Hi, our university robotics club needs a new line follower racing robot for next season. We'll build two a year, all for ourselves. The robots we race now slide wide in tight bends, and that's where we lose. I'd like 3 m/s on the straights and 1.5 m/s round a bend of 150 mm radius. At 3 m/s it should see the line at least 50 ms before the driven axle gets there, so the control code has time to act.

The track is white board with a black line 19 mm wide. Its panels meet with steps of up to 1 mm. Keep the robot within 220 mm long and 190 mm wide, and under 120 g ready to race. It has to run on the packs we own: 7.4 V, 200 mAh, good for 8 A, 35 x 17 x 11 mm. I want two minutes of racing from a charge, and a pack change by hand between heats. The judges start and stop the robot with an infrared remote. It will hit things nose first, so whatever gets damaged there must come off at the trackside with small hand tools.

Aim for about 400 euros a robot, parts and shop time together. A small prototype workshop will make it, and one student will put it together at a bench. The shop won't pay for a mould at this number, and it doesn't work carbon fibre.

# The design

## What the bends ask for

A bend of 150 mm radius at 1.5 m/s needs 1.5² / 0.15 = 15 m/s² sideways. At the 120 g limit that is 1.8 N of side force, against a weight of 1.18 N. I assume a friction coefficient of 1 for soft rubber, and about nine tenths of the load on the driven tyres. Weight alone then gives √(0.9 × 9.81 × 0.15) = 1.15 m/s, whatever the robot weighs. Ballast is no help, because it adds grip and side force in the same proportion.

So the tyres need a load that has no mass of its own. A fan that draws air from under the robot and blows it upward gives that. At 120 g it must add 1.8 / 0.9 − 1.18 = 0.82 N; at the 105 g that this design reaches, 0.72 N. I choose a 27 mm ducted fan and design the structure for 1 N. My estimate of its real downforce is 0.5 to 1 N, so this needs a test early on.

## A circuit board for a chassis

The electronics need a board in any case. A 1.5 mm aluminium plate of the same outline under it would add about 28 g and take the robot to 133 g. The main board therefore carries everything: FR4, 60 x 140 mm and 1.6 mm thick, with a 29.8 mm opening for the fan. At the fan only 30 mm of its length is left, and 1 N there bends it by less than 0.25 mm between the motor mounts.

The fan sits 15.5 mm ahead of the axle, because the battery fills the space behind it. The skids, 163 mm ahead, take 15.5 / 163 = 10% of the downforce; the tyres get the rest.

## Two wheels that also steer

A steered front axle needs a servo, pivots and a linkage. Two separately driven wheels steer by their difference in speed and add nothing to the drive.

Each wheel has a 10 x 12 mm gearmotor with a ratio of 9.96 and a 27 mm tyre. At 6 V it turns at 3,000 rpm free, which is 4.2 m/s. A ratio of 30 would stop at 1.4 m/s. To use all the grip, each wheel needs about 0.9 N × 13.5 mm = 12 mN m. The motor gives 28 mN m at the bridge's limit of 1.6 A and 7 mN m steadily. At 3 m/s the wheel turns at 2,120 rpm, where 8 mN m is still there.

The wheel overhangs the gearbox. With 1 N down and 1 N sideways at the tyre, the 3 mm shaft sees 1 × (7.5 + 13.5) = 21 N mm. That is 8 MPa in the shaft, where plain steel yields above 200 MPa, and about 1 MPa on its plain bush, a light load for both.

The hubs are turned from PA6 bar, with a milled D bore that presses on the shaft. Four hubs a year don't pay for a mould. The tyres are bought for model cars; their free bore is 19.7 mm and the hub is 21 mm, so stretch holds them on.

## Bringing the board down to the floor

With the motors straight on the board, its underside would be 6.9 mm above the track. A 2 mm shim of phenolic laminate under each motor brings the board and the fan's mouth down to 4.9 mm. The bracket screws' heads reach down to 3.3 mm.

The same shim aims the wheel. Two dowels locate it on the board and two cheeks cradle the motor can, which together leave less than 0.5° of toe error at the motor as drawn; the shaft's play in the gearbox adds up to about 0.5°. A stock moulded ABS bracket clamps the gearbox with two M2 screws. It costs less than a bracket machined for this robot.

## Looking 169 mm ahead

Fifty milliseconds at 3 m/s is 150 mm. Sensors on the main board's front edge would see only about 40 mm ahead. I put the row 169 mm ahead of the axle on a separate bar, carried by two strips.

Twelve sensors at 9 mm pitch keep at least two over a 19 mm line. One more in each swept-back end, 70 mm off centre, widens the view. Those two are 167 mm from the middle of the axle, nearly the same as the centre of the row, so they suit a line that swings across as the robot yaws.

The strips are 7075 aluminium, 7.5 x 1.5 mm, with 125 mm between screws. Under braking I estimate 0.4 N up at the nose, which bends the pair by 0.4 × 125³ / (3 × 71,700 × 4.2) = 0.9 mm. FR4 of the same section would give about 3 mm, and the shop doesn't work carbon fibre. Each strip has one screw at each end, so the pair could rack like a parallelogram. A cross brace glued under both makes them one rigid H.

## Riding over the joints

The bar's underside is 3 mm above the floor and its sensors are 1.6 mm tall, which leaves 1.4 mm. The row passes over a 1 mm step before the skids reach it. Each skid is a turned PA6 button with a round tip and a 24° cone up to 1.2 mm, so it climbs the step from any side.

## Power and leads

Both motors at their limit and the fan at 3 A draw 6.2 A. With the electronics I allow 6.9 A at most, within the pack's 8 A. The battery header and the fuse are 8 A types too. The fan has a 6 A controller, twice what it needs. To save the pack, a monitor has the drives stopped below 6.6 V and cuts the supply below 6.4 V.

A single 24-way flat cable, 12.5 mm wide, joins the two boards. It arches over the boom between latched connectors, and its top is 46 mm above the floor. The motor, fan and controller leads are soldered to the main board.

The pack sits on hook-and-loop tape. Its leads rise 8.5 mm straight above the plug, which is longer than the plug's 6.3 mm noses, so it pulls out with the pack in place.

## Bench order and pit repairs

The student presses hubs on with the gearbox backed up, then fits shims, motors and brackets. The bracket screws take a plastic-safe threadlocker, since an anaerobic one cracks ABS. The fan follows, sealed with hot-melt glue, then the controller. The boom is screwed to the board next. Its rear holes are tapped, so the screws hold before the lock nuts go on.

The front screws stand in tapped spacers on the sensor bar, as studs. The skids are glued over their heads, so the bar must come off from above: two nuts and one cable latch. Two more nuts and screws free the boom.

## Against the brief

- **Size, 220 x 190 mm:** met, 195 x 168 mm over switch and tyres.
- **Mass, 120 g:** met, 105 g.
- **3 m/s:** met; 4.2 m/s free at 6 V, with torque in hand at 3 m/s.
- **1.5 m/s in the bend:** to be tested. It needs 0.72 N from the fan, and the low end of my estimate would miss it. If the fan gives less, a stronger one must replace it.
- **50 ms of warning:** met, 56 ms at the row and 50.5 ms at the outer pair.
- **1 mm steps:** met square on, with 0.4 mm left under the sensors. To be tested at an angle, where one skid climbs first, the bar tips and the outer sensor on the low side may touch. With both skids down it would sink 1.8 mm, and only 1.4 mm is there. The boom's twist must be worked out before release; if it allows that, shorter spacers and taller skids must raise the bar.
- **Two minutes a charge:** to be tested; 0.2 Ah / 3.5 A = 3.4 minutes on paper.
- **Club packs, changed by hand:** open. Size, voltage and current fit, and the plug pulls out by hand, but the club must say whether its packs' leads may get the plug that fits the header.
- **Infrared start and stop:** a receiver is on the main board; range to be tested.
- **Nose repair at the trackside:** met, with a screwdriver and a nut driver.
- **400 euros:** not costed. Bought motors, brackets, tyres and fan, a board that is also the chassis, and parts that need no mould all serve it. Part prices and shop hours must be added up before release.

I accept some weak spots. A hard crash bends the boom for good. The gearboxes are open to dust. There are no wheel encoders. A worn skid has to be chipped off its glue, and the fan is changed as a whole unit.

design.py (build123d, millimetres) builds the pieces and their assembly, and ends with product, the parts list, where each made piece names the folder of its shop programs. Its other words: bodies: what moves as one, the first standing still; joins: how the copies of a body hold; joints: a tree, each at 0 in the pose drawn; holds_by: the pair that keeps a setting, or hand, or load; stops: copies that meet at the end of a range; couples: gears, screws, belts and cables; rolls: how it runs on the floor; cables: drawn only; order: each copy with the way it comes from, and how far; show: about six seconds of the product at work; along: threaded on before the wire is fixed; in_place: wound, tied or threaded where it sits; yearly: how many are made in a year; spec: the ratings, loads, sizes and flows of such a product; drives: what moves each axis. Part 1 of 2:

FILE: design.py
"""A line follower racing robot with a downforce fan.

The origin lies on the floor under the middle of the axle. The nose points to -x, the right wheel is at +y.
"""
import math

from build123d import *


ON = (Align.CENTER, Align.CENTER, Align.MIN)  # stands on its plane
UNDER = (Align.CENTER, Align.CENTER, Align.MAX)  # hangs under its plane

# Screws: ISO 7045 M2, with ISO 4032 nuts and ISO 7089 washers; every thread takes removable threadlocker
# The bracket screws take a plastic-safe grade (Loctite 425), never an anaerobic one
M2, M2_CLEAR, M2_PITCH, M2_HEAD_D, M2_HEAD_H = 2, 2.2, 0.4, 4, 1.6
NUT_AF, NUT_H, WASHER_D, WASHER_T = 4, 1.6, 5, 0.3
BRACKET_SCREW_L, FRONT_SCREW_L, REAR_SCREW_L = 12, 8, 6
LEAD_IN = 0.3

# Gearmotor, the 12 x 10 micro metal standard; depths are measured back from its face
MOTOR_W, MOTOR_H, GEARBOX_L, CAN_L = 12, 10, 9, 15
PLATE_T, MID_PLATE_AT, POST_D, POST_AT, FACE_HOLES, FACE_THREAD = 0.8, 5.2, 2.2, (4, -3.1), 9, 1.6
BUSH_D, BUSH_H, SHAFT_D, SHAFT_FLAT, SHAFT_L, JOURNAL_D = 3.9, 0.6, 3, 2.5, 9.3, 1.5
SHAFT_UNDER = 0.02  # the shaft is ground this much under its size
CAN_WALL, CAP_L, CAP_BOSS_D, CAP_BOSS_H, TERMINAL_PITCH, TERMINAL_L = 0.4, 1, 5, 1.2, 7, 1.8
MAGNET_BORE, ARMATURE_D, ARMATURE_AT, ARMATURE_L, SPINDLE_D = 8.4, 8, 11.6, 7, 1
PINION_TEETH, WHEEL_TEETH, CLUSTER_TEETH, OUTPUT_TEETH = 13, 35, 10, 37
CLUSTER_R, CLUSTER_ANGLE, CLUSTER_PIN_D = 3.6, 37, 0.8
PLAY = 0.05  # in the motors' own bearings

# Wheels
TYRE_D, TYRE_W, TYRE_CROWN, TYRE_SHOULDER, TYRE_STRETCH = 27, 12, 0.4, 1.5, 1.3  # the stretch over the hub keeps it tight at top speed
GROOVE_W, GROOVE_DEPTH, BEAD_W = 2, 0.5, 1.8  # the tyre's bead sits in the hub's groove
HUB_D, HUB_RIM_BORE, HUB_RECESS, HUB_HOLE = 21, 18, 8.5, 1.9
HUB_BOSS_D, HUB_BOSS_Z, HUB_GRIP, HUB_RELIEF_R = 7, 0.8, 0.06, 0.8  # the grip is the press fit of its D bore on the shaft
WHEEL_Y = 72  # inner face

# Motor bracket, the stock moulding for this gearmotor, and its shim
MOTOR_FACE_Y, BRACKET_Y, BRACKET_SCREW_Y, BRACKET_SCREW_X = 70.5, (59.5, 71), 66.5, 9
BRACKET_W, BRACKET_H, BRACKET_PLAY, EAR_R, EAR_T, EAR_HOLE, NUT_SINK = 13.9, 11.5, 0.05, 4.2, 3.2, 2.3, 1.3
BRACKET_NIP, NUT_GRIP = 0.03, 0.04  # with its feet screwed down solid it squeezes the gearbox, and its pockets the nuts, by this much
RIB_H, RIB_W = 0.7, 4.3  # between the gearbox plates
RELIEF = (8, 9.5, 0.4)  # in the roof, over the gears
SHIM_T, SHIM_W, SHIM_INNER_Y, SHIM_CORNER = 2, 13.5, 46.5, 1.5
CHEEK_H, CHEEK_GAP, CHEEK_OUTER_Y = 1, 9, 59  # two cheeks on the shim cradle the can and set the wheel's toe
DOWEL_D, DOWEL_L, DOWEL_Y, DOWEL_PRESS, DOWEL_SLIP = 1.5, 4, (49, BRACKET_SCREW_Y), 1.45, 1.55  # ISO 2338, and its holes in shim and board

# Heights
AXLE_Z = TYRE_D / 2
DECK_Z = AXLE_Z - MOTOR_H / 2 - SHIM_T  # top of the main board

# Main board
BOARD_L, BOARD_W, BOARD_T, BOARD_REAR, BOARD_FRONT_R, BOARD_CUT = 60, 140, 1.6, 18, 40, 7
BOARD_FRONT = BOARD_REAR - BOARD_L

# Boom
BOOM_REAR_X, BOOM_L, BOOM_Y = -38, 125, 15.3
BOOM_FRONT_X = BOOM_REAR_X - BOOM_L
STRIP_W, STRIP_T, STRIP_NOSE, STRIP_TAIL = 7.5, 1.5, 4.2, 3.5
SPARE_HOLES, SPARE_D = (23.5, 75, 112.5), 2.5  # behind the front screw
BRACE_AT, BRACE_W, BRACE_T = 64, 7, 1
SPACER_D, SPACER_H = 4.5, 2.5

# Sensor board
BAR_FRONT, BAR_W, BAR_SPAN, BAR_DEPTH, BAR_TIP_W, BAR_T = -172, 12, 148, 24.5, 7, 1
BAR_OUTER_KNEE, BAR_INNER_KNEE, BAR_OUTER_R, BAR_INNER_R = 56, 59.5, (22, 14), (6, 10)
BAR_TOP_Z = DECK_Z - SPACER_H
BAR_Z = BAR_TOP_Z - BAR_T
SENSOR_X, SENSOR_PITCH, SENSOR_COUNT, SENSOR_H, HOOK_SENSOR = -169.3, 9, 12, 1.6, (-151.5, 70.3)
SKID_D, SKID_RAMP, SKID_SOLE_R = 8, 24, 6  # a cone with a round tip, which rides up track joints of 1 mm and tape from any side
SKID_BORE, SKID_DEPTH = M2_HEAD_D + 0.1, M2_HEAD_H + 0.1

# Fan, a 27 mm ducted unit that comes assembled and balanced; heights from the top of the main board
FAN_X, DUCT_D, DUCT_BORE, DUCT_H, SEAL_D, SEAL_H = -15.5, 29.5, 27.7, 24, 32.4, 1.6
FLANGE_D, FLANGE_T, FAN_HOLE_D = 31, 0.6, 29.8
POD_D, POD_BORE, POD_Z, POD_TOP, POD_FLOOR = 13.2, 10.8, 0, 9, 3
STRUTS, STRUT_T, STRUT_ANGLE = 3, 1.5, 90
LEAD_SLOT, LEAD_ANGLE = (4.4, 1.8), 138
TIP_GAP = 0.25
IMPELLER_D, IMPELLER_HUB_D, IMPELLER_H, BLADES, BLADE_T, BLADE_ANGLE = DUCT_BORE - 2 * TIP_GAP, 14.6, 11, 3, 0.8, 25
BLADE_ROWS = ((6.9, 8, 50), (10.2, 8.2, 39), (13.6, 8.4, 31))  # radius, chord, pitch angle
BLADE_CAMBER, BLADE_Z = 0.5, 5.5

# Fan motor; heights from its mounting face
BELL_D, BELL_RIM_D, BELL_RIM_H, BELL_Z, BELL_TOP, BELL_WALL = 13, 14.5, 0.8, 3, 17, 0.5
SPOKES, SPOKE_W, WINDOW_R, BELL_BOSS_D = 3, 2.2, (2.7, 5.6), 4
FAN_BASE_D, FAN_BASE_T, FAN_TUBE_D, FAN_TUBE_H, FAN_PILOT_H = 12, 2.5, 4.8, 14.6, 1
FAN_SHAFT_D, BEARING_D, BEARING_W = 1.5, 4, 2  # size 681X
STATOR_D, STATOR_Z, STATOR_L, STATOR_TEETH, FAN_POLES, FAN_MAGNET_BORE = 10, 5.5, 7.5, 9, 6, 10.4

# Flat cable, 24 ways at 0.5 pitch, and its two connectors
FFC_WAYS, FFC_PITCH, FFC_T, STIFFENER_T, STIFFENER_L = 24, 0.5, 0.15, 0.15, 9
FFC_W = (FFC_WAYS + 1) * FFC_PITCH
SOCKET_W, SOCKET_L, SOCKET_H, SOCKET_SLOT_Z, SOCKET_DEPTH, LATCH_L = 17.5, 3.6, 2, 0.8, 2.4, 1.5
LATCH_ARM, TAIL, SOCKET_TAB = (1.6, 0.7, 0.6), (1, 0.2, 0.2), (2, 0.4, 0.2)  # length, width, height
MAIN_SOCKET_X, BAR_SOCKET_X = -40.4, -161.2  # their mouths
FFC_ARCH = ((-56, 0, 15), (-91, 39, 40), (-137, 39, 16), (-146, -SPACER_H, 7))  # x, rise, bend radius

# Fan controller, battery and switch
ESC_AT, ESC_L, ESC_W, ESC_H, SLEEVE_T = (-11.6, 31.8), 25.5, 11.5, 4.2, 0.3
ESC_HUMP = ((3, 0), (6, 0.9), (8.5, 0.9))  # x and rise of the sleeve over the capacitor
PAD_X, PAD_L, PAD_W, TAPE_T = 9.3, 16.6, 34.5, 0.8
PACK_L, PACK_W, PACK_H = 17, 35, 11  # two cells of 5.5 x 17 x 35
HEADER_AT, HEADER_L, HEADER_W, HEADER_H, HEADER_FLOOR = (-4.8, -20.3), 3.5, 5.9, 9, 2.5  # Nano-Fit, 2 ways
HEADER_PITCH, PIN_W, PIN_HOLE, PEG_X, PEG_HOLE, GUARD_L, GUARD_W, GUARD_WALL = 2.5, 0.6, 1.2, -1.34, 1.3, 2.9, 5.2, 0.5
CAVITY_W, PLUG_H, CONTACT_GRIP = 2.1, 4, 0.03
PACK_LEAD_D, PACK_LEAD_SLACK = 1.4, 8.5  # the leads rise straight this far over the plug, so that it pulls out with the pack in place
PIN_PITCH = 2.54  # pin headers and switch
SWITCH_AT, SWITCH_L, SWITCH_W, SWITCH_H, SWITCH_PIN_X, SWITCH_TRAVEL = (18.6, -44.5), 4.6, 10.3, 3, 14.3, 2
SWITCH_HOLE, WIRE_HOLE = 1, 1

# Solder holes of the leads
MOTOR_PAD = (6, 44.2)
PHASE_PADS = ((-31.8, 38.6), (-31.4, 32.6), (-31.4, 26.4))
FAN_PADS = ((-35.6, 21.2), (-32.4, 21.2), (-29.2, 21.2))
ESC_PADS = ((7.5, 38.8), (9.5, 32), (7.5, 26.7))  # ground, supply, throttle

BRACKET_HOLES = [(i * BRACKET_SCREW_X, j * BRACKET_SCREW_Y) for j in (-1, 1) for i in (-1, 1)]
REAR_HOLES = [(BOOM_REAR_X, j * BOOM_Y) for j in (-1, 1)]
DOWEL_HOLES = [(0, j * y) for j in (-1, 1) for y in DOWEL_Y]
FRONT_HOLES = [(BOOM_FRONT_X, j * BOOM_Y) for j in (-1, 1)]
MOTOR_PADS = [(i * MOTOR_PAD[0], j * MOTOR_PAD[1]) for j in (-1, 1) for i in (-1, 1)]
HEADER_PINS = [(HEADER_AT[0], HEADER_AT[1] + j * HEADER_PITCH / 2) for j in (-1, 1)]  # plus, minus
SWITCH_PINS = [(SWITCH_PIN_X, SWITCH_AT[1] + j * PIN_PITCH) for j in (-1, 0, 1)]
CLUSTER_AT = (CLUSTER_R * math.cos(math.radians(CLUSTER_ANGLE)), CLUSTER_R * math.sin(math.radians(CLUSTER_ANGLE)))
MOTOR_L = GEARBOX_L + CAN_L
HUB_BORE, HUB_FLAT = SHAFT_D - SHAFT_UNDER - HUB_GRIP, SHAFT_FLAT - (SHAFT_D + HUB_GRIP) / 2  # the flat from the axis
HUB_SEAT = MOTOR_FACE_Y + SHAFT_L - WHEEL_Y  # the shoulder that the shaft's end stops on
SOLE_END = (SKID_SOLE_R * math.sin(math.radians(SKID_RAMP)), SKID_SOLE_R * (1 - math.cos(math.radians(SKID_RAMP))))  # radius, height
RAMP_END = (SKID_D / 2, SOLE_END[1] + (SKID_D / 2 - SOLE_END[0]) * math.tan(math.radians(SKID_RAMP)))


# ---------------------------------------------------------------- boards

def make_main_board():
    with BuildPart() as board:
        with BuildSketch() as outline:
            with Locations((BOARD_REAR - BOARD_L / 2, 0)):
                Rectangle(BOARD_L, BOARD_W)
            chamfer(outline.vertices().group_by(Axis.X)[-1], BOARD_CUT)
            fillet(outline.vertices().group_by(Axis.X)[0], BOARD_FRONT_R)
        extrude(amount=BOARD_T)
        with Locations((FAN_X, 0)):
            Hole(FAN_HOLE_D / 2)  # the fan's air opening
        with Locations(*BRACKET_HOLES, *REAR_HOLES):
            Hole(M2_CLEAR / 2)
        with Locations(*DOWEL_HOLES):
            Hole(DOWEL_SLIP / 2)
        with Locations(*HEADER_PINS):
            Hole(PIN_HOLE / 2)
        with Locations((HEADER_AT[0] + PEG_X, HEADER_AT[1])):
            Hole(PEG_HOLE / 2)
        with Locations(*SWITCH_PINS):
            Hole(SWITCH_HOLE / 2)
        with Locations(*MOTOR_PADS, *PHASE_PADS, *FAN_PADS, *ESC_PADS):
            Hole(WIRE_HOLE / 2)
    return board.part


def make_sensor_board():
    rear, tip, outer, inner = BAR_FRONT + BAR_W, BAR_FRONT + BAR_DEPTH, BAR_SPAN / 2, BAR_SPAN / 2 - BAR_TIP_W
    half = [(BAR_FRONT, BAR_OUTER_KNEE), (BAR_FRONT + outer - BAR_OUTER_KNEE, outer), (tip, outer),
            (tip, inner), (rear + inner - BAR_INNER_KNEE, inner), (rear, BAR_INNER_KNEE)]  # the hooks sweep back at 45 degrees
    with BuildPart() as board:
        with BuildSketch() as outline:
            Polygon(*[(x, -y) for x, y in half], *half[::-1], align=None)
            for (x, y), radius in zip(half[:2] + half[:3:-1], BAR_OUTER_R + BAR_INNER_R):
                fillet([v for v in outline.vertices() if math.dist((v.X, abs(v.Y)), (x, y)) < 0.01], radius)
        extrude(amount=BAR_T)
        with Locations(*FRONT_HOLES):
            Hole(M2_CLEAR / 2)
    return board.part


# ---------------------------------------------------------------- boom

def make_boom_strip():
    """Origin at the front screw."""
    half, shoulder = STRIP_W / 2, STRIP_W / 2 - STRIP_NOSE
    with BuildPart() as strip:
        with BuildSketch() as outline:
            Polygon((-STRIP_NOSE, 0), (shoulder, -half), (BOOM_L + STRIP_TAIL, -half), (BOOM_L + STRIP_TAIL, half), (shoulder, half), align=None)
            fillet(outline.vertices().group_by(Axis.X)[1], 5)
            fillet(outline.vertices().group_by(Axis.X)[0], 1)
        extrude(amount=STRIP_T)
        Hole(M2_CLEAR / 2)
        with Locations((BOOM_L, 0)):
            Hole(M2 / 2)  # tapped M2, so that the rear screw holds it before the lock nut goes on
        with Locations(*[(x, 0) for x in SPARE_HOLES]):
            Hole(SPARE_D / 2)
    return strip.part


def make_cross_brace():
    """Laps under both strips."""
    with BuildPart() as brace:
        Box(BRACE_W, 2 * BOOM_Y + STRIP_W, BRACE_T, align=ON)
    return brace.part


def make_spacer():
    """Holds a front screw in the sensor board, as a stud for the strip."""
    with BuildPart() as spacer:
        Cylinder(SPACER_D / 2, SPACER_H, align=ON)
        Hole(M2 / 2)  # tapped M2
    return spacer.part


def make_skid():
    """A solid sole on the floor; the head of a front screw centres it from above and takes its knocks."""
    with BuildPart() as skid:
        with BuildSketch(Plane.XZ):
            with BuildLine():
                RadiusArc((0, 0), SOLE_END, -SKID_SOLE_R)
                Polyline(SOLE_END, RAMP_END, (SKID_D / 2, BAR_Z), (0, BAR_Z), (0, 0))
            make_face()
        revolve(axis=Axis.Z)
        with Locations((0, 0, BAR_Z)):
            Hole(SKID_BORE / 2, SKID_DEPTH)
    return skid.part


# ---------------------------------------------------------------- wheel drives

def bracket_foot(width):
    """Footprint of the bracket round the middle of its two screws; +y points to the wheel."""
    inner, outer = (y - BRACKET_SCREW_Y for y in BRACKET_Y)
    with BuildSketch() as foot:
        SlotCenterToCenter(2 * BRACKET_SCREW_X, 2 * EAR_R)
        with Locations((0, (inner + outer) / 2)):
            Rectangle(width, outer - inner)
    return foot.sketch


def make_motor_shim():
    """Lifts the gearmotor, which brings the board and the fan's mouth nearer the floor, and aims it from two dowels."""
    inner, cheek_end = SHIM_INNER_Y - BRACKET_SCREW_Y, CHEEK_OUTER_Y - BRACKET_SCREW_Y
    with BuildPart() as shim:
        with BuildSketch() as outline:
            SlotCenterToCenter(2 * BRACKET_SCREW_X, 2 * EAR_R)
            Rectangle(SHIM_W, -inner, align=(Align.CENTER, Align.MAX))
            fillet([v for v in outline.vertices() if math.isclose(abs(v.X), SHIM_W / 2)], SHIM_CORNER)
        extrude(amount=SHIM_T + CHEEK_H)
        with BuildSketch(Plane.XY.offset(SHIM_T)):
            Rectangle(CHEEK_GAP, -3 * inner)
            Rectangle(4 * BRACKET_SCREW_X, -2 * cheek_end)
        extrude(amount=CHEEK_H, mode=Mode.SUBTRACT)
        with GridLocations(2 * BRACKET_SCREW_X, 0, 2, 1):
            Hole(M2_CLEAR / 2)
        with Locations(*[(0, y - BRACKET_SCREW_Y) for y in DOWEL_Y]):
            Hole(DOWEL_PRESS / 2)
    return shim.part


def make_motor_bracket():
    """Bought. Origin under its feet, between the screws."""
    inner, outer = (y - BRACKET_SCREW_Y for y in BRACKET_Y)
    channel, depth = MOTOR_W + BRACKET_PLAY, MOTOR_H - BRACKET_NIP
    rib_y = MOTOR_FACE_Y - BRACKET_SCREW_Y - (PLATE_T + MID_PLATE_AT) / 2
    with BuildPart() as bracket:
        with Locations((0, (inner + outer) / 2, 0)):
            Box(BRACKET_W, outer - inner, BRACKET_H, align=ON)
        fillet(bracket.edges().filter_by(Axis.Y).group_by(Axis.Z)[-1], 0.5)
        extrude(bracket_foot(BRACKET_W), amount=EAR_T)
        Box(channel, 4 * outer, depth, align=ON, mode=Mode.SUBTRACT)
        chamfer([e for e in bracket.edges().filter_by(Axis.Y).group_by(Axis.Z)[0] if math.isclose(abs(e.center().X), channel / 2)], LEAD_IN)
        with Locations((0, (inner + outer) / 2, depth)):
            Box(*RELIEF, align=ON, mode=Mode.SUBTRACT)
        with Locations(*[(i * (channel - RIB_H) / 2, rib_y, 2 * LEAD_IN) for i in (-1, 1)]):
            Box(RIB_H, RIB_W, depth - 2 * LEAD_IN, align=ON)
        with BuildSketch(Plane.XY.offset(EAR_T)):
            with GridLocations(2 * BRACKET_SCREW_X, 0, 2, 1):
                RegularPolygon((NUT_AF - NUT_GRIP) / 2, 6, major_radius=False, rotation=30)  # the nuts are pressed into these pockets
        extrude(amount=-NUT_SINK, mode=Mode.SUBTRACT)
        with GridLocations(2 * BRACKET_SCREW_X, 0, 2, 1):
            Hole(EAR_HOLE / 2)
    return bracket.part


def hub_bore():
    """For the 3 mm D shaft, flat at +y; the cutter runs out at both ends of the flat."""
    half_flat = math.sqrt((HUB_BORE / 2) ** 2 - HUB_FLAT ** 2)
    with BuildSketch() as bore:
        Circle(HUB_BORE / 2)
        with Locations((0, HUB_FLAT - HUB_RELIEF_R)):
            Rectangle(HUB_BORE, HUB_BORE, align=(Align.CENTER, Align.MIN), mode=Mode.SUBTRACT)
            SlotCenterToCenter(2 * half_flat, 2 * HUB_RELIEF_R)
    return bore.sketch


def make_wheel_hub():
    """Origin in the inner face, +z outward. It is pressed on until the floor of its bore meets the shaft's end."""
    mouth = HUB_BORE / 2 + LEAD_IN
    with BuildPart() as hub:
        Cylinder(HUB_D / 2, TYRE_W, align=ON)
        Hole(HUB_HOLE / 2)  # a pin through it pushes the wheel off
        chamfer(hub.edges().group_by(Axis.Z)[-1], LEAD_IN)
        with BuildSketch():
            Circle(HUB_RIM_BORE / 2)
            Circle(HUB_BOSS_D / 2, mode=Mode.SUBTRACT)
        extrude(amount=HUB_RECESS, mode=Mode.SUBTRACT)
        Cylinder(HUB_RIM_BORE / 2, HUB_BOSS_Z, align=ON, mode=Mode.SUBTRACT)
        with BuildSketch(Plane.XZ):
            with Locations((HUB_D / 2, TYRE_W / 2)):
                Rectangle(2 * GROOVE_DEPTH, GROOVE_W)
        revolve(axis=Axis.Z, mode=Mode.SUBTRACT)
        with Locations((0, 0, HUB_BOSS_Z)):
            Cone(mouth, 0, mouth, align=ON, mode=Mode.SUBTRACT)
        extrude(hub_bore(), amount=HUB_SEAT, mode=Mode.SUBTRACT)
    return hub.part


def make_tyre():
    """Bought. Origin in its middle plane."""
    bore, shoulder, half = (HUB_D - TYRE_STRETCH) / 2, TYRE_D / 2 - TYRE_CROWN, TYRE_W / 2
    with BuildPart() as tyre:
        with BuildSketch(Plane.XZ) as section:
            with BuildLine():
                Polyline((shoulder, half), (bore, half), (bore, -half), (shoulder, -half))
                ThreePointArc((shoulder, -half), (TYRE_D / 2, 0), (shoulder, half))
            make_face()
            fillet(section.vertices().group_by(Axis.X)[-1], TYRE_SHOULDER)
            with Locations((bore, 0)):
                RectangleRounded(2 * GROOVE_DEPTH, BEAD_W, LEAD_IN)
        revolve(axis=Axis.Z)
    return tyre.part


# ---------------------------------------------------------------- gearmotor (bought): face on z = 0, shaft to +z

def gear(teeth, mate, turn):
    """A spur gear that meshes with another across CLUSTER_R; straight flanks."""
    module = 2 * CLUSTER_R / (teeth + mate)
    root, tip = module * (teeth / 2 - 1.25), module * (teeth / 2 + 0.9)
    flank = ((root, -0.85), (tip, -0.25), (tip, 0.25), (root, 0.85))
    with BuildSketch() as outline:
        Polygon(*[Vector(r, w * module).rotate(Axis.Z, turn + k * 360 / teeth) for k in range(teeth) for r, w in flank], align=None)
    return outline.sketch


def can_section(inset=0.0):
    with BuildSketch() as section:
        Circle(MOTOR_W / 2 - inset)
        Rectangle(2 * MOTOR_W, MOTOR_H - 2 * inset, mode=Mode.INTERSECT)
    return section.sketch


def make_gearbox_frame():
    """Three brass plates on two posts, with the output bush and the cluster's pin."""
    with BuildPart() as frame:
        with BuildSketch(*[Plane.XY.offset(-z) for z in (0, MID_PLATE_AT, GEARBOX_L - PLATE_T)]):
            RectangleRounded(MOTOR_W, MOTOR_H, 0.6)
        extrude(amount=-PLATE_T)
        Cylinder(BUSH_D / 2, BUSH_H, align=ON)
        Cylinder((SHAFT_D + PLAY) / 2, 3 * PLATE_T, mode=Mode.SUBTRACT)
        Hole((JOURNAL_D + PLAY) / 2)
        with GridLocations(FACE_HOLES, 0, 2, 1):
            Hole(FACE_THREAD / 2, PLATE_T)
        with Locations((*CLUSTER_AT, -MID_PLATE_AT)):
            Hole(1.1, PLATE_T)
        with Locations(POST_AT, (-POST_AT[0], -POST_AT[1])):
            Cylinder(POST_D / 2, GEARBOX_L, align=UNDER)
        with Locations(CLUSTER_AT):
            Cylinder(CLUSTER_PIN_D / 2, GEARBOX_L, align=UNDER)
    return frame.part


def make_output_shaft():
    with BuildPart() as shaft:
        with Locations((0, 0, PLAY - MID_PLATE_AT)):
            Cylinder((SHAFT_D - SHAFT_UNDER) / 2, SHAFT_L + MID_PLATE_AT - PLAY, align=ON)
            Cylinder(JOURNAL_D / 2, PLATE_T, align=UNDER)
        chamfer(shaft.edges().sort_by(Axis.Z)[-1], 0.2)
        with Locations((0, SHAFT_FLAT - SHAFT_D / 2, BUSH_H + 0.3)):
            Box(SHAFT_D, SHAFT_D, SHAFT_L, align=(Align.CENTER, Align.MIN, Align.MIN), mode=Mode.SUBTRACT)
        with Locations((0, 0, -PLATE_T - PLAY)):
            Cylinder(BUSH_D / 2, 2, align=UNDER)  # thrust collar
        with BuildSketch(Plane.XY.offset(-2.8)):
            add(gear(OUTPUT_TEETH, CLUSTER_TEETH, CLUSTER_ANGLE + 180))
        extrude(amount=-1.8)
    return shaft.part


def make_cluster_gear():
    """Origin on its pin."""
    low = PLATE_T + PLAY - GEARBOX_L
    with BuildPart() as cluster:
        with BuildSketch(Plane.XY.offset(low)):
            add(gear(CLUSTER_TEETH, OUTPUT_TEETH, CLUSTER_ANGLE))
        extrude(amount=5.4)
        with BuildSketch(Plane.XY.offset(low + 0.6)):
            add(gear(WHEEL_TEETH, PINION_TEETH, CLUSTER_ANGLE))
        extrude(amount=1.4)
        Hole((CLUSTER_PIN_D + PLAY) / 2)
    return cluster.part


def make_motor_can():
    with BuildPart() as can:
        with BuildSketch(Plane.XY.offset(-GEARBOX_L)):
            add(can_section())
        extrude(amount=CAP_L - CAN_L)
        with BuildSketch(Plane.XY.offset(-GEARBOX_L - 1)):
            add(can_section(CAN_WALL))
        extrude(amount=-CAN_L, mode=Mode.SUBTRACT)
        Hole((SPINDLE_D + PLAY) / 2)
        with BuildSketch(Plane.XZ.offset(MOTOR_H / 2), Plane.XZ.offset(0.2 - MOTOR_H / 2)):
            with Locations((-2.3, -15), (2.3, -15)):
                SlotOverall(5.5, 0.7, rotation=90)  # pressed grooves, which locate the magnets
        extrude(amount=-0.2, mode=Mode.SUBTRACT)
        with Locations((0, 0, CAP_L - MOTOR_L)):
            Box(1.6, 2 * MOTOR_H, 1.2, align=ON, mode=Mode.SUBTRACT)  # notches for the end cap
    return can.part


def make_motor_magnet():
    """One of two."""
    with BuildPart() as magnet:
        with BuildSketch(Plane.XY.offset(0.5 - ARMATURE_AT)):
            add(can_section(CAN_WALL))
            Circle(MAGNET_BORE / 2, mode=Mode.SUBTRACT)
            with Locations((2.4, 0)):
                Rectangle(MOTOR_W, MOTOR_H, align=(Align.MIN, Align.CENTER), mode=Mode.INTERSECT)
        extrude(amount=-ARMATURE_L - 1)
    return magnet.part


def make_motor_cap():
    with BuildPart() as cap:
        with BuildSketch(Plane.XY.offset(-MOTOR_L)):
            add(can_section())
        extrude(amount=CAP_L)
        with Locations((0, 0, -MOTOR_L)):
            Cylinder(CAP_BOSS_D / 2, CAP_BOSS_H, align=UNDER)
        with Locations(*[(0, j * (MOTOR_H / 2 - 0.5), CAP_L - MOTOR_L) for j in (-1, 1)]):
            Box(1.6, 1, 1.2, align=ON)
        Hole((SPINDLE_D + PLAY) / 2)
        with GridLocations(TERMINAL_PITCH, 0, 2, 1):
            Box(0.3, 1.5, 2 * MOTOR_L, mode=Mode.SUBTRACT)
    return cap.part


def make_motor_terminal():
    """A solder tag with the brush that it carries; one of two."""
    x = TERMINAL_PITCH / 2
    with BuildPart() as terminal:
        with Locations((x, 0, -MOTOR_L - TERMINAL_L)):
            Box(0.3, 1.5, TERMINAL_L + CAP_L + 1.6, align=ON)
        with Locations((x, 0, CAP_L + 1.1 - MOTOR_L)):
            Box(x - 1.15, 0.8, 1, align=(Align.MAX, Align.CENTER, Align.CENTER))
        with Locations(Location((x, 0, 0.7 - MOTOR_L - TERMINAL_L), (0, 90, 0))):
            Cylinder(0.35, 1, mode=Mode.SUBTRACT)
    return terminal.part


def make_armature():
    """Three wound poles, commutator, spindle and pinion."""
    with BuildPart() as armature:
        with BuildSketch(Plane.XY.offset(-ARMATURE_AT)):
            Circle(ARMATURE_D / 2)
            with PolarLocations(ARMATURE_D / 2, 3, 60):
                Rectangle(3.5, 1, mode=Mode.SUBTRACT)
        extrude(amount=-ARMATURE_L)
        with BuildSketch(Plane.XY.offset(1.2 - ARMATURE_AT)):
            with PolarLocations(2.1, 3):
                RectangleRounded(2, 3.2, 0.6)
        extrude(amount=-ARMATURE_L - 2.4)
        with Locations((0, 0, CAP_L + PLAY - MOTOR_L)):
            Cylinder(1.1, CAN_L - CAP_L - 1 - 2 * PLAY, align=ON)
        with Locations((0, 0, -MOTOR_L - CAP_BOSS_H + 0.2)):
            Cylinder(SPINDLE_D / 2, CAN_L + 2.5, align=ON)
        with BuildSketch(Plane.XY.offset(PLATE_T + 0.4 - GEARBOX_L)):
            add(gear(PINION_TEETH, WHEEL_TEETH, CLUSTER_ANGLE))
        extrude(amount=1.6)
    return armature.part


# ---------------------------------------------------------------- fan (bought)

def make_fan_duct():
    """Origin in the top of the main board; its mouth enters the board's opening as far as the flange."""
    bore, outer, flange = DUCT_BORE / 2, DUCT_D / 2, FLANGE_D / 2
    with BuildPart() as duct:
        with BuildSketch(Plane.XZ):
            Polygon((outer, FLANGE_T), (outer, DUCT_H), (bore, DUCT_H), (bore, 0), (bore + LEAD_IN, -BOARD_T), (outer - LEAD_IN, -BOARD_T),
                    (outer, LEAD_IN - BOARD_T), (outer, 0), (flange, 0), (flange, FLANGE_T), align=None)
        revolve(axis=Axis.Z)
        with BuildSketch(Plane.XY.offset(POD_Z)):
            Circle(POD_D / 2)
            with PolarLocations((POD_D / 2 + bore) / 2, STRUTS, STRUT_ANGLE):
                Rectangle(bore - POD_D / 2 + 0.6, STRUT_T)
        extrude(amount=POD_TOP - POD_Z)
        with Locations((0, 0, POD_TOP - POD_FLOOR)):
            Cylinder(POD_BORE / 2, POD_TOP, align=UNDER, mode=Mode.SUBTRACT)
        Hole(FAN_TUBE_D / 2)
        with BuildSketch(Plane.YZ.rotated((0, 0, LEAD_ANGLE)).offset(bore - 1)):
            with Locations((0, POD_TOP + FAN_BASE_T / 2)):
                SlotOverall(*LEAD_SLOT)  # for the motor's three leads
        extrude(amount=3, mode=Mode.SUBTRACT)
    return duct.part


def make_fan_seal():
    """A bead of hot-melt glue round the duct's foot; it peels off with alcohol, to change the fan."""
    outer, flange, toe = DUCT_D / 2, FLANGE_D / 2, SEAL_D / 2
    with BuildPart() as seal:
        with BuildSketch(Plane.XZ):
            with BuildLine():
                Polyline((outer, SEAL_H), (outer, FLANGE_T), (flange, FLANGE_T), (flange, 0), (toe, 0))
                RadiusArc((toe, 0), (outer, SEAL_H), -SEAL_H)
            make_face()
        revolve(axis=Axis.Z)
    return seal.part


def make_impeller():
    """A sleeve on the motor's bell with twisted blades; turning about +z it blows upward."""
    with BuildPart() as blade:
        for radius, chord, pitch in BLADE_ROWS:
            with BuildSketch(Plane.YZ.offset(radius - 1)):
                with Locations(Location((0, BLADE_Z), -pitch)):
                    SlotArc(Edge.make_three_point_arc((-chord / 2, 0), (0, -BLADE_CAMBER), (chord / 2, 0)), BLADE_T)
        loft()
        extrude(blade.faces().sort_by(Axis.X)[-1], amount=1.5)
    with BuildPart() as impeller:
        Cylinder(IMPELLER_HUB_D / 2, IMPELLER_H, align=ON)
        with PolarLocations(0, BLADES, BLADE_ANGLE):
            add(blade.part)
        Cylinder(IMPELLER_D / 2, IMPELLER_H, align=ON, mode=Mode.INTERSECT)
        Hole(BELL_D / 2)
    return impeller.part


# ---------------------------------------------------------------- the fan's motor: mounting face on z = 0

def make_fan_motor_base():
    with BuildPart() as base:
        Cylinder(FAN_BASE_D / 2, FAN_BASE_T, align=ON)
        with Locations((0, 0, -FAN_PILOT_H)):
            Cylinder(FAN_TUBE_D / 2, FAN_TUBE_H + FAN_PILOT_H, align=ON)
        Hole(BEARING_D / 2 - 0.4)
        with Locations((0, 0, BEARING_W / 2 - FAN_PILOT_H), (0, 0, FAN_TUBE_H - BEARING_W / 2)):
            Cylinder(BEARING_D / 2, BEARING_W, mode=Mode.SUBTRACT)
    return base.part


def make_fan_stator():
    with BuildPart() as stator:
        with BuildSketch(Plane.XY.offset(STATOR_Z)):
            Circle(STATOR_D / 2)
            with PolarLocations(STATOR_D / 2, STATOR_TEETH, 180 / STATOR_TEETH):
                Rectangle(4, 0.5, mode=Mode.SUBTRACT)
        extrude(amount=STATOR_L)
        with BuildSketch(Plane.XY.offset(STATOR_Z - 1.6)):
            with PolarLocations(3.8, STATOR_TEETH):
                RectangleRounded(1.9, 1.6, 0.6)  # the coils' end turns
        extrude(amount=STATOR_L + 3.2)
        Hole(FAN_TUBE_D / 2)
    return stator.part


def make_fan_bell():
    web = BELL_TOP - 2 * BELL_RIM_H
    with BuildPart() as bell:
        with Locations((0, 0, BELL_TOP)):
            Cylinder(BELL_D / 2, BELL_TOP - BELL_Z, align=UNDER)
            Cylinder(BELL_RIM_D / 2, BELL_RIM_H, align=UNDER)
        chamfer(bell.edges().group_by(Axis.Z)[-1], LEAD_IN)
        with Locations((0, 0, BELL_TOP)):
            Cylinder(BELL_D / 2 - BELL_WALL, BELL_RIM_H / 2, align=UNDER, mode=Mode.SUBTRACT)
        Cylinder(BELL_D / 2 - BELL_WALL, web, align=ON, mode=Mode.SUBTRACT)
        with BuildSketch(Plane.XY.offset(web)) as windows:
            Circle(WINDOW_R[1])
            Circle(WINDOW_R[0], mode=Mode.SUBTRACT)
            with PolarLocations(WINDOW_R[1] / 2 + 1, SPOKES, 180):
                Rectangle(WINDOW_R[1], SPOKE_W, mode=Mode.SUBTRACT)
            fillet(windows.vertices(), 0.9)
        extrude(amount=2, mode=Mode.SUBTRACT)
        with Locations((0, 0, web)):
            Cylinder(BELL_BOSS_D / 2, 2.2, align=ON)
        Hole(FAN_SHAFT_D / 2)
    return bell.part


def make_fan_magnet():
    """One of six."""
    with BuildPart() as magnet:
        with BuildSketch(Plane.XZ):
            with Locations((FAN_MAGNET_BORE / 2, STATOR_Z)):
                Rectangle((BELL_D - FAN_MAGNET_BORE) / 2 - BELL_WALL, STATOR_L, align=Align.MIN)
        revolve(axis=Axis.Z, revolution_arc=360 / FAN_POLES - 10)
    return magnet.part


def make_fan_shaft():
    with BuildPart() as shaft:
        with Locations((0, 0, -FAN_PILOT_H - PLAY)):
            Cylinder(FAN_SHAFT_D / 2, BELL_TOP + FAN_PILOT_H + 1, align=ON)
            Cylinder(FAN_SHAFT_D / 2 + 0.4, 0.5, align=UNDER)  # retaining collar
    return shaft.part


def make_fan_bearing():
    """Shielded ball bearing, drawn as one ring."""
    with BuildPart() as bearing:
        Cylinder(BEARING_D / 2, BEARING_W, align=ON)
        Hole((FAN_SHAFT_D + PLAY) / 2)
        with BuildSketch(Plane.XY.offset(-0.15), Plane.XY.offset(BEARING_W - 0.15)):
            Circle(BEARING_D / 2 - 0.35)
            Circle(FAN_SHAFT_D / 2 + 0.35, mode=Mode.SUBTRACT)
        extrude(amount=0.3, mode=Mode.SUBTRACT)
    return bearing.part


# ---------------------------------------------------------------- electrical units (bought)

def make_controller_sleeve():
    rows = ((-ESC_L / 2, 0), *ESC_HUMP, (ESC_L / 2, 0))
    with BuildPart() as sleeve:
        for inset, mode in ((0, Mode.ADD), (SLEEVE_T, Mode.SUBTRACT)):
            for x, rise in rows:
                with BuildSketch(Plane.YZ.offset(x)):
                    with Locations((0, (ESC_H + rise) / 2)):
                        RectangleRounded(ESC_W - 2 * inset, ESC_H + rise - 2 * inset, 1.2 + rise - inset)
            loft(ruled=True, mode=mode)
    return sleeve.part


def make_controller_board():
    """Six transistors below, processor and capacitor above."""
    with BuildPart() as board:
        with Locations((0, 0, ESC_H / 2)):
            Box(ESC_L - 1, ESC_W - 2 * SLEEVE_T, 0.8)
        with Locations((-2, 0, SLEEVE_T)):
            with GridLocations(5.5, 4.6, 3, 2):
                Box(4, 3.5, ESC_H / 2 - SLEEVE_T, align=ON)
        with Locations((-3, 0, ESC_H - SLEEVE_T)):
            Box(5, 5, ESC_H / 2 - SLEEVE_T, align=UNDER)
        with Locations((7, 0, ESC_H - SLEEVE_T)):
            Box(3.5, 7, ESC_H / 2 - SLEEVE_T, align=UNDER)
    return board.part


def make_flat_cable():
    """Origin on the floor under the axle; both ends lie in their connectors."""
    z = DECK_Z + SOCKET_SLOT_Z + FFC_T / 2
    corners = [(MAIN_SOCKET_X + SOCKET_DEPTH, z), *[(x, z + rise) for x, rise, _ in FFC_ARCH], (BAR_SOCKET_X - SOCKET_DEPTH, z - SPACER_H)]
    with BuildLine() as path:
        FilletPolyline(*corners, radius=[r for *_, r in FFC_ARCH])
    with BuildPart() as cable:
        with BuildSketch(Plane.YZ.offset(corners[0][0])):
            with Locations((0, z)):
                Rectangle(FFC_W, FFC_T)
        sweep(path=Plane.XZ * path.wire())
    return cable.part


def make_stiffener():
    """In the connector's frame."""
    with BuildPart() as stiffener:
        with Locations((-SOCKET_DEPTH, 0, SOCKET_SLOT_Z + FFC_T)):
            Box(STIFFENER_L, FFC_W, STIFFENER_T, align=(Align.MIN, Align.CENTER, Align.MIN))
    return stiffener.part


def make_cable_socket():
    """FFC connector, 24 ways at 0.5: origin on the board under its mouth, which opens to +x."""
    behind = (Align.MAX, Align.CENTER, Align.MIN)
    with BuildPart() as socket:
        with Locations((LATCH_L, 0, 0)):
            Box(SOCKET_L + LATCH_L, SOCKET_W, SOCKET_H, align=behind)
        with Locations((LATCH_L, 0, SOCKET_SLOT_Z)):
            Box(LATCH_L + SOCKET_DEPTH, FFC_W + 0.1, FFC_T + STIFFENER_T, align=behind, mode=Mode.SUBTRACT)
            Box(LATCH_L, SOCKET_W - 2, SOCKET_H, align=behind, mode=Mode.SUBTRACT)
        add([make_socket_latch(), make_socket_contacts()], mode=Mode.SUBTRACT)
    return socket.part


def make_socket_contacts():
    """The solder tails behind the housing and the two tabs that hold it down; drawn as one comb."""
    with BuildPart() as contacts:
        with Locations((SOCKET_TAB[0] / 2 - SOCKET_L, 0, 0)):
            Box(SOCKET_TAB[0], SOCKET_W + 2 * SOCKET_TAB[1], SOCKET_TAB[2], align=ON)
        with Locations((-SOCKET_L - TAIL[0] / 2, 0, 0)):
            with GridLocations(0, FFC_PITCH, 1, FFC_WAYS):
                Box(*TAIL, align=ON)
    return contacts.part


def make_socket_latch():
    with BuildPart() as latch:
        with Locations((LATCH_L / 2, 0, SOCKET_SLOT_Z)):
            Box(LATCH_L, SOCKET_W - 2, SOCKET_H - SOCKET_SLOT_Z, align=ON)
            Box(LATCH_L, FFC_W + 0.1, FFC_T + STIFFENER_T, align=ON, mode=Mode.SUBTRACT)
        with Locations((-LATCH_ARM[0] / 2, 0, SOCKET_H)):
            with GridLocations(0, SOCKET_W - 2 - LATCH_ARM[1], 1, 2):
                Box(*LATCH_ARM, align=UNDER)
    return latch.part


def make_pad_tape():
    """Either half of the hook-and-loop tape."""
    with BuildPart() as tape:
        Box(PAD_L, PAD_W, TAPE_T, align=ON)
    return tape.part


def make_battery():
    with BuildPart() as pack:
        Box(PACK_L, PACK_W, PACK_H, align=ON)
        fillet(pack.edges(), 1.2)
    return pack.part


def make_battery_header():
    """A shroud with two cavities, a locating peg and a guard round the plug's latch."""
    with BuildPart() as header:
        Box(HEADER_L, HEADER_W, HEADER_H, align=ON)
        with Locations((-(HEADER_L + GUARD_L) / 2, 0, 0)):
            Box(GUARD_L, GUARD_W, HEADER_H, align=ON)
            with Locations((0, 0, HEADER_FLOOR)):
                Box(GUARD_L - 2 * GUARD_WALL, GUARD_W - 2 * GUARD_WALL, HEADER_H, align=ON, mode=Mode.SUBTRACT)
        with Locations((PEG_X, 0, 0)):
            Cylinder(PEG_HOLE / 2 - PLAY, BOARD_T, align=UNDER)
        with GridLocations(0, HEADER_PITCH, 1, 2):
            Box(PIN_W, PIN_W, HEADER_H, align=ON, mode=Mode.SUBTRACT)
            with Locations((0, 0, HEADER_FLOOR)):
                Box(CAVITY_W, CAVITY_W, HEADER_H, align=ON, mode=Mode.SUBTRACT)
    return header.part


def make_header_pin():
    with BuildPart() as pin:
        with Locations((0, 0, -3)):
            Box(PIN_W, PIN_W, HEADER_H + 1.5, align=ON)
    return pin.part


def make_battery_plug():
    """Origin in the header's mouth; two noses hold the contacts, and its latch enters the guard."""
    nose, latch_x = HEADER_H - HEADER_FLOOR - 0.2, -(HEADER_L + GUARD_L) / 2
    with BuildPart() as plug:
        Box(HEADER_L, HEADER_W, PLUG_H, align=ON)
        with Locations((latch_x, 0, PLUG_H)):
            Box(0.8, GUARD_W / 2, PLUG_H + nose / 2, align=UNDER)
        with Locations((latch_x / 2, 0, PLUG_H / 2)):
            Box(-latch_x, GUARD_W / 2, 0.8)
        with GridLocations(0, HEADER_PITCH, 1, 2):
            Box(CAVITY_W - 2 * PLAY, CAVITY_W - 2 * PLAY, nose, align=UNDER)
            Box(PIN_W - CONTACT_GRIP, PIN_W, 2 * HEADER_H, mode=Mode.SUBTRACT)
            with Locations((0, 0, PLUG_H)):
                Box(1.8, 1.8, 2, align=UNDER, mode=Mode.SUBTRACT)
    return plug.part


def make_switch_body():
    with BuildPart() as body:
        Box(SWITCH_L, SWITCH_W, SWITCH_H, align=ON)
        fillet(body.edges().filter_by(Axis.Z), 0.4)
        with Locations((SWITCH_L / 2, 0, SWITCH_H / 2)):
            Box(4, 2 + SWITCH_TRAVEL, 1.2, mode=Mode.SUBTRACT)
            with Locations((-1.5, 0, 0)):
                Box(1.4, 4 + SWITCH_TRAVEL, 2, mode=Mode.SUBTRACT)
    return body.part


def make_switch_slider():
    """In the body's frame, at mid travel."""
    face = SWITCH_L / 2 + PLAY
    with BuildPart() as slider:
        with BuildSketch(Plane.XY.offset(0.3)):
            Polygon((face, -4), (face + 0.7, -4), (face + 1.3, -1), (face + 2.2, 0), (face + 1.3, 1), (face + 0.7, 4), (face, 4), align=None)
        extrude(amount=SWITCH_H - 0.6)
        with Locations((SWITCH_L / 2, 0, SWITCH_H / 2)):
            Box(2, 2, 1.2 - 2 * PLAY)
            with Locations((-1.5, 0, 0)):
                Box(1.4 - 2 * PLAY, 4, 2 - 2 * PLAY)
    return slider.part


def make_switch_pin():
    """Origin at its hole in the board."""
    reach = SWITCH_AT[0] - SWITCH_L / 2 - SWITCH_PIN_X
    with BuildPart() as pin:
        with Locations((0, 0, SWITCH_H / 2 + 0.25)):
            Box(0.5, 0.6, 4.5, align=UNDER)
            Box(reach, 0.6, 0.5, align=(Align.MIN, Align.CENTER, Align.MAX))
    return pin.part


# ---------------------------------------------------------------- fasteners (bought)

def pan_screw(length):
    with BuildPart() as screw:
        Cylinder(M2_HEAD_D / 2, M2_HEAD_H, align=ON)
        fillet(screw.edges().sort_by(Axis.Z)[-1], 0.9)
        Cylinder(M2 / 2, length, align=UNDER)
        chamfer(screw.edges().sort_by(Axis.Z)[0], 0.24)
        with Locations((0, 0, M2_HEAD_H)):
            Box(2, 0.45, 0.9, align=UNDER, mode=Mode.SUBTRACT)
            Box(0.45, 2, 0.9, align=UNDER, mode=Mode.SUBTRACT)
    return screw.part


def make_bracket_screw():
    return pan_screw(BRACKET_SCREW_L)


def make_front_screw():
    return pan_screw(FRONT_SCREW_L)


def make_rear_screw():
    return pan_screw(REAR_SCREW_L)


def make_dowel():
    with BuildPart() as dowel:
        Cylinder(DOWEL_D / 2, DOWEL_L, align=ON)
        chamfer(dowel.edges().filter_by(GeomType.CIRCLE), DOWEL_D / 10)
    return dowel.part


def make_nut():
    with BuildPart() as nut:
        Cylinder(NUT_AF / math.sqrt(3), NUT_H, align=ON)
        chamfer(nut.edges().filter_by(GeomType.CIRCLE), 0.25)
        with BuildSketch():
            RegularPolygon(NUT_AF / 2, 6, major_radius=False, rotation=30)
        extrude(amount=NUT_H, mode=Mode.INTERSECT)
        Hole(M2 / 2)
    return nut.part


def make_washer():
    with BuildPart() as washer:
        Cylinder(WASHER_D / 2, WASHER_T, align=ON)
        Hole(M2_CLEAR / 2)
    return washer.part

# ---------------------------------------------------------------- places

SIDES = (Rot(0, 0, 0), Rot(0, 0, 180))  # left, right: the right drive is the left one turned about z
MOTORS = [side * Location((0, -MOTOR_FACE_Y, AXLE_Z), (90, 0, 0)) for side in SIDES]
HUBS = [side * Location((0, -WHEEL_Y, AXLE_Z), (90, 0, 0)) for side in SIDES]
SHIMS = [side * Location((0, -BRACKET_SCREW_Y, DECK_Z), (0, 0, 180)) for side in SIDES]
FAN_MOTOR = Location((FAN_X, 0, DECK_Z + POD_TOP))
SOCKETS = (Location((MAIN_SOCKET_X, 0, DECK_Z), (0, 0, 180)), Location((BAR_SOCKET_X, 0, BAR_TOP_Z)))
HEAD_DOWN = Rot(180, 0, 0)
BOARD_Z, STRIP_TOP_Z, PACK_Z = DECK_Z - BOARD_T, DECK_Z + STRIP_T, DECK_Z + 2 * TAPE_T

if __name__ == "__main__":
    frame, can, magnet, cap, terminal = make_gearbox_frame(), make_motor_can(), make_motor_magnet(), make_motor_cap(), make_motor_terminal()
    armature, cluster, shaft, hub, tyre = make_armature(), make_cluster_gear(), make_output_shaft(), make_wheel_hub(), make_tyre()
    shim, bracket, strip, nut, tape = make_motor_shim(), make_motor_bracket(), make_boom_strip(), make_nut(), make_pad_tape()
    assembly = Compound(children=[
        Location((0, 0, BOARD_Z)) * make_main_board(),  # Main board-1
        Location((0, 0, BAR_Z)) * make_sensor_board(),  # Sensor board-1
        *[Location((*at, DECK_Z)) * strip for at in FRONT_HOLES],  # Boom strip
        Location((BOOM_FRONT_X + BRACE_AT, 0, DECK_Z - BRACE_T)) * make_cross_brace(),  # Cross brace-1
        *[Location((*at, BAR_TOP_Z)) * make_spacer() for at in FRONT_HOLES],  # Spacer
        *[Location((*at, 0)) * make_skid() for at in FRONT_HOLES],  # Skid
        *[Location((*at, BAR_Z)) * HEAD_DOWN * make_front_screw() for at in FRONT_HOLES],  # Front screw
        *[Location((*at, STRIP_TOP_Z)) * nut for at in FRONT_HOLES],  # Front nut
        *[Location((*at, BOARD_Z)) * HEAD_DOWN * make_rear_screw() for at in REAR_HOLES],  # Rear screw
        *[Location((*at, STRIP_TOP_Z)) * make_washer() for at in REAR_HOLES],  # Washer
        *[Location((*at, STRIP_TOP_Z + WASHER_T)) * nut for at in REAR_HOLES],  # Rear nut
        *[place * shim for place in SHIMS],  # Motor shim
        *[Location((*at, DECK_Z + SHIM_T - DOWEL_L)) * make_dowel() for at in DOWEL_HOLES],  # Dowel
        *[place * Location((0, 0, SHIM_T)) * bracket for place in SHIMS],  # Motor bracket
        *[Location((*at, BOARD_Z)) * HEAD_DOWN * make_bracket_screw() for at in BRACKET_HOLES],  # Bracket screw
        *[Location((*at, DECK_Z + SHIM_T + EAR_T - NUT_SINK)) * nut for at in BRACKET_HOLES],  # Bracket nut
        *[place * frame for place in MOTORS],  # Gearbox frame
        *[place * can for place in MOTORS],  # Motor can
        *[place * half * magnet for place in MOTORS for half in SIDES],  # Motor magnet
        *[place * cap for place in MOTORS],  # Motor cap
        *[place * half * terminal for place in MOTORS for half in SIDES],  # Motor terminal
        *[place * armature for place in MOTORS],  # Armature
        *[place * Location(CLUSTER_AT) * cluster for place in MOTORS],  # Cluster gear
        *[place * shaft for place in MOTORS],  # Output shaft
        *[place * hub for place in HUBS],  # Wheel hub
        *[place * Location((0, 0, TYRE_W / 2)) * tyre for place in HUBS],  # Tyre
        Location((FAN_X, 0, DECK_Z)) * make_fan_duct(),  # Fan duct-1
        Location((FAN_X, 0, DECK_Z)) * make_fan_seal(),  # Fan seal-1
        FAN_MOTOR * Location((0, 0, BELL_TOP - BELL_RIM_H - IMPELLER_H)) * make_impeller(),  # Impeller-1
        FAN_MOTOR * make_fan_motor_base(),  # Fan motor base-1
        FAN_MOTOR * make_fan_stator(),  # Fan stator-1
        *[FAN_MOTOR * Location((0, 0, z)) * make_fan_bearing() for z in (-FAN_PILOT_H, FAN_TUBE_H - BEARING_W)],  # Fan bearing
        FAN_MOTOR * make_fan_bell(),  # Fan bell-1
        *[FAN_MOTOR * Rot(0, 0, k * 360 / FAN_POLES) * make_fan_magnet() for k in range(FAN_POLES)],  # Fan magnet
        FAN_MOTOR * make_fan_shaft(),  # Fan shaft-1
        Location((*ESC_AT, DECK_Z)) * make_controller_sleeve(),  # Controller sleeve-1
        Location((*ESC_AT, DECK_Z)) * make_controller_board(),  # Controller board-1
        *[place * make_cable_socket() for place in SOCKETS],  # Cable socket
        *[place * make_socket_latch() for place in SOCKETS],  # Socket latch
        *[place * make_socket_contacts() for place in SOCKETS],  # Socket contacts
        Location((0, 0, 0)) * make_flat_cable(),  # Flat cable-1
        *[place * make_stiffener() for place in SOCKETS],  # Stiffener
        Location((PAD_X, 0, DECK_Z)) * tape,  # Hook tape-1
        Location((PAD_X, 0, DECK_Z + TAPE_T)) * tape,  # Loop tape-1
        Location((PAD_X, 0, PACK_Z)) * make_battery(),  # Battery-1
        Location((*HEADER_AT, DECK_Z)) * make_battery_header(),  # Battery header-1
        *[Location((*at, DECK_Z)) * make_header_pin() for at in HEADER_PINS],  # Header pin
        Location((*HEADER_AT, DECK_Z + HEADER_H)) * make_battery_plug(),  # Battery plug-1
        Location((*SWITCH_AT, DECK_Z)) * make_switch_body(),  # Switch body-1
        *[Location((*at, DECK_Z)) * make_switch_pin() for at in SWITCH_PINS],  # Switch pin
        Location((SWITCH_AT[0], SWITCH_AT[1] - SWITCH_TRAVEL / 2, DECK_Z)) * make_switch_slider(),  # Switch slider-1
    ])


# ---------------------------------------------------------------- product

GEARMOTOR = "micro metal gear motor N20, high power, 6 V 1.6 A, 3000 rpm, with 9.96:1 spur gearbox"
FAN_UNIT = "ducted fan EDF27, assembled and balanced, with brushless outrunner motor 11000 KV, 7.4 V 3 A"
CONTROLLER = "brushless speed controller 6 A, 7.4 V, in shrink sleeve"
FLAT_CABLE = "flat flex cable FFC, 24 ways at 0.5 mm, with stiffened ends"
SOCKET = "FFC connector AFC07, 24 ways at 0.5 mm, slide latch"
TAPE = "self-adhesive hook-and-loop tape"
HEADER = "Nano-Fit power header 105309, 2 ways at 2.5 mm, 8 A"
SWITCH = "slide switch SPDT, right angle, 2.54 mm pitch, 0.5 A"
UP, DOWN = [0, 0, 1], [0, 0, -1]


def copies(name, *numbers):
    return [f"{name}-{n}" for n in numbers]


def unit(name, material, finish, grams, **more):
    return {"bought": name, "material": material, "finish": finish, "grams": grams, **more}


def tapped(x, depth):
    return [{"male": False, "d": M2, "pitch": M2_PITCH, "from": [x, 0, 0], "to": [x, 0, depth]}]


def lead(d, colour, *points):
    return {"d": d, "finish": f"{colour} plastic", "through": [["chassis", [round(v, 2) for v in at], list(way)] for at, way in points]}


def motor_lead(x, y):
    i, j = math.copysign(1, x), math.copysign(1, y)
    tag = (i * TERMINAL_PITCH / 2, j * (MOTOR_FACE_Y - MOTOR_L - TERMINAL_L + 0.7), AXLE_Z - 0.7)
    return lead(0.8, "black", (tag, (0.3 * i, -0.1 * j, -1)), ((x, y, DECK_Z), (0.1 * i, 0, -1)))


def controller_lead(d, colour, end, row, pad):
    start = (ESC_AT[0] + end * (ESC_L / 2 - 0.5), ESC_AT[1] + row * 3.9, DECK_Z + ESC_H / 2 + 0.6)
    return lead(d, colour, (start, (end, 0, 0)), ((*pad, DECK_Z), (end, 0, -1)))


def fan_lead(k, pad):
    out, z = Vector(1, 0).rotate(Axis.Z, LEAD_ANGLE), DECK_Z + POD_TOP + FAN_BASE_T / 2
    at = [Vector(FAN_X, 0, z) + Vector(r, (1 - k) * 1.2).rotate(Axis.Z, LEAD_ANGLE) for r in (FAN_BASE_D / 2, DUCT_D / 2)]
    way = (round(out.X, 2), round(out.Y, 2), 0)
    return lead(0.8, "black", (at[0], way), (at[1], way), ((*pad, DECK_Z), (0, 0.3, -1)))


def arc(start, heading, toward, radius, angle):
    """Points and directions along a bend, one at every 45 degrees."""
    turns = [(math.cos(math.radians(a)), math.sin(math.radians(a))) for a in range(0, angle + 1, 45)]
    return [(start + (heading * sin + toward * (1 - cos)) * radius, [round(v, 2) for v in heading * cos + toward * sin]) for cos, sin in turns]


def battery_lead(colour, pin, x, bend):
    """Leaves the pack's end, turns upward, and arches over into the plug from above."""
    up, start = Vector(UP), Vector(x, -PACK_W / 2, PACK_Z + PACK_H - 2.5)
    plug = Vector(*pin, DECK_Z + HEADER_H + PLUG_H)
    rise, fall = Vector(x, start.Y - bend, plug.Z + PACK_LEAD_SLACK), plug + up * PACK_LEAD_SLACK
    points = arc(start, Vector(0, -1, 0), up, bend, 90) + arc(rise, up, (fall - rise).normalized(), (fall - rise).length / 2, 180)
    return lead(PACK_LEAD_D, colour, *points, (plug - up, DOWN))


def drive(side, n, out):
    """Joints, gear couples and steps of one wheel drive; out is the sign of its y."""
    axis, pin = [0, 1, 0], [round(-out * CLUSTER_AT[0], 3), out * (MOTOR_FACE_Y - MID_PLATE_AT), round(AXLE_Z + CLUSTER_AT[1], 3)]
    pair = (2 * n - 1, 2 * n)
    return {
        "bodies": {f"{side} wheel": [f"Output shaft-{n}", f"Wheel hub-{n}", f"Tyre-{n}"],
                   f"{side} cluster": [f"Cluster gear-{n}"], f"{side} armature": [f"Armature-{n}"]},
        "joints": [{"name": f"{side} {name}", "type": "hinge", "on": "chassis", "moves": f"{side} {name}", "at": at, "axis": axis}
                   for name, at in (("wheel", [0, out * MOTOR_FACE_Y, AXLE_Z]), ("cluster", pin), ("armature", [0, out * (MOTOR_FACE_Y - ARMATURE_AT), AXLE_Z]))],
        "couples": [{"follows": f"{side} cluster", "drive": f"{side} wheel", "ratio": -OUTPUT_TEETH / CLUSTER_TEETH, "between": [f"Cluster gear-{n}", f"Output shaft-{n}"], "unit": True},
                    {"follows": f"{side} armature", "drive": f"{side} cluster", "ratio": -WHEEL_TEETH / PINION_TEETH, "between": [f"Armature-{n}", f"Cluster gear-{n}"], "unit": True}],
        # 3000 rpm free at 6 V; 28 mN m at the bridge's limit of 1.6 A, and a quarter of that steadily
        "drives": [{"joint": f"{side} wheel", "by": [f"Motor can-{n}", f"Output shaft-{n}"], "rated": 0.007, "peak": 0.028, "speed": 18000}],
        "joins": [[f"Wheel hub-{n}", f"Output shaft-{n}", "press"], [f"Tyre-{n}", f"Wheel hub-{n}", "press"],
                  *[[name, f"Motor shim-{n}", "press"] for name in copies("Dowel", *pair)],
                  *[[name, f"Motor bracket-{n}", "press"] for name in copies("Bracket nut", *pair)]],
        "order": [{"group": f"{side} shim", "steps": [{"put": [f"Motor shim-{n}"]}, {"put": copies("Dowel", *pair), "from": DOWN, "travel": 10}]},
                  {"put": [f"@{side} shim"], "from": UP, "travel": 20},
                  {"group": f"{side} motor", "steps": [  # the gearbox is backed up while the hub is pressed on
                      {"put": [f"{name}-{n}" for name in ("Gearbox frame", "Motor can", "Motor cap", "Armature", "Cluster gear", "Output shaft")]
                       + copies("Motor magnet", *pair) + copies("Motor terminal", *pair)},
                      {"put": [f"Wheel hub-{n}"], "from": [0, out, 0], "travel": 20},
                      {"put": [f"Tyre-{n}"], "from": [0, out, 0], "travel": 20}]},
                  {"put": [f"@{side} motor"], "from": UP, "travel": 30},
                  {"group": f"{side} bracket", "steps": [{"put": [f"Motor bracket-{n}"]}, {"put": copies("Bracket nut", *pair), "from": UP, "travel": 15}]},
                  {"put": [f"@{side} bracket"], "from": UP, "travel": 25},
                  {"put": copies("Bracket screw", *pair), "from": DOWN, "travel": 20}]}


LEFT, RIGHT = drive("left", 1, -1), drive("right", 2, 1)
FAN_MAGNETS = copies("Fan magnet", *range(1, FAN_POLES + 1))

product = {
    "name": "Line follower racing robot",
    "yearly": 2,
    "pieces": {
        "Main board": {"folder": "main_board", "material": "FR4", "finish": "#b81e24 plastic"},
        "Sensor board": {"folder": "sensor_board", "material": "FR4", "finish": "#b81e24 plastic"},
        "Boom strip": {"folder": "boom_strip", "material": "aluminium 7075-T6", "finish": "#232422 anodised aluminium", "threads": tapped(BOOM_L, STRIP_T)},
        "Cross brace": {"folder": "cross_brace", "material": "aluminium 7075-T6", "finish": "#3a3b3b anodised aluminium"},
        "Spacer": {"folder": "spacer", "material": "stainless steel 303", "finish": "stainless steel", "threads": tapped(0, SPACER_H)},
        "Skid": {"folder": "skid", "material": "PA6", "finish": "black plastic"},
        "Motor shim": {"folder": "motor_shim", "material": "phenolic laminate", "finish": "#5c6238 plastic"},
        "Wheel hub": {"folder": "wheel_hub", "material": "PA6", "finish": "#242424 plastic"},
        "Motor bracket": unit("moulded bracket for the 12 x 10 micro metal gearbox, holes 18 apart", "ABS", "black plastic", 0.75),
        "Tyre": unit(f"slick tyre for 1:28 model cars, 27 x 12, free bore {HUB_D - TYRE_STRETCH}, 30 Shore A", "rubber NR", "black rubber", 3.3),
        "Fan duct": unit(FAN_UNIT, "PC", "#122a5e plastic", 3.6),
        "Impeller": unit(FAN_UNIT, "PC", "#1452a8 plastic", 0.6),
        "Fan seal": unit("black hot-melt glue", "EVA", "black plastic", 0.13),
        "Gearbox frame": unit(GEARMOTOR, "brass", "brass", 2.6),
        "Output shaft": unit(GEARMOTOR, "steel", "steel", 1.1),
        "Cluster gear": unit(GEARMOTOR, "steel", "steel", 0.3),
        "Motor can": unit(GEARMOTOR, "steel", "zinc steel", 2.1),
        "Motor magnet": unit(GEARMOTOR, "ferrite", "dark grey paint", 0.55),
        "Motor cap": unit(GEARMOTOR, "PA6", "black plastic", 0.2),
        "Motor terminal": unit(GEARMOTOR, "phosphor bronze", "tin", 0.02),
        "Armature": unit(GEARMOTOR, "copper on silicon steel", "copper", 2.1),
        "Fan motor base": unit(FAN_UNIT, "aluminium", "#b52a30 paint", 0.9),
        "Fan stator": unit(FAN_UNIT, "copper on silicon steel", "copper", 2.6),
        "Fan bearing": unit(FAN_UNIT, "bearing steel", "steel", 0.12),
        "Fan bell": unit(FAN_UNIT, "aluminium and steel", "#b52a30 paint", 1.3),
        "Fan magnet": unit(FAN_UNIT, "neodymium", "nickel", 0.2),
        "Fan shaft": unit(FAN_UNIT, "steel", "steel", 0.25),
        "Controller sleeve": unit(CONTROLLER, "polyolefin", "black plastic", 0.3),
        "Controller board": unit(CONTROLLER, "FR4", "#1d2a20 plastic", 3.7),
        "Flat cable": unit(FLAT_CABLE, "copper in polyester film", "white plastic", 0.9, flexible=True),
        "Stiffener": unit(FLAT_CABLE, "polyimide", "#e0a81e plastic", 0.03, flexible=True),
        "Cable socket": unit(SOCKET, "phosphor bronze contacts in LCP", "#ecebe0 plastic", 0.2),
        "Socket contacts": unit(SOCKET, "phosphor bronze", "tin", 0.05),
        "Socket latch": unit(SOCKET, "PPS", "#3d3420 plastic", 0.05),
        "Hook tape": unit(TAPE, "fabric", "black fabric", 0.2),
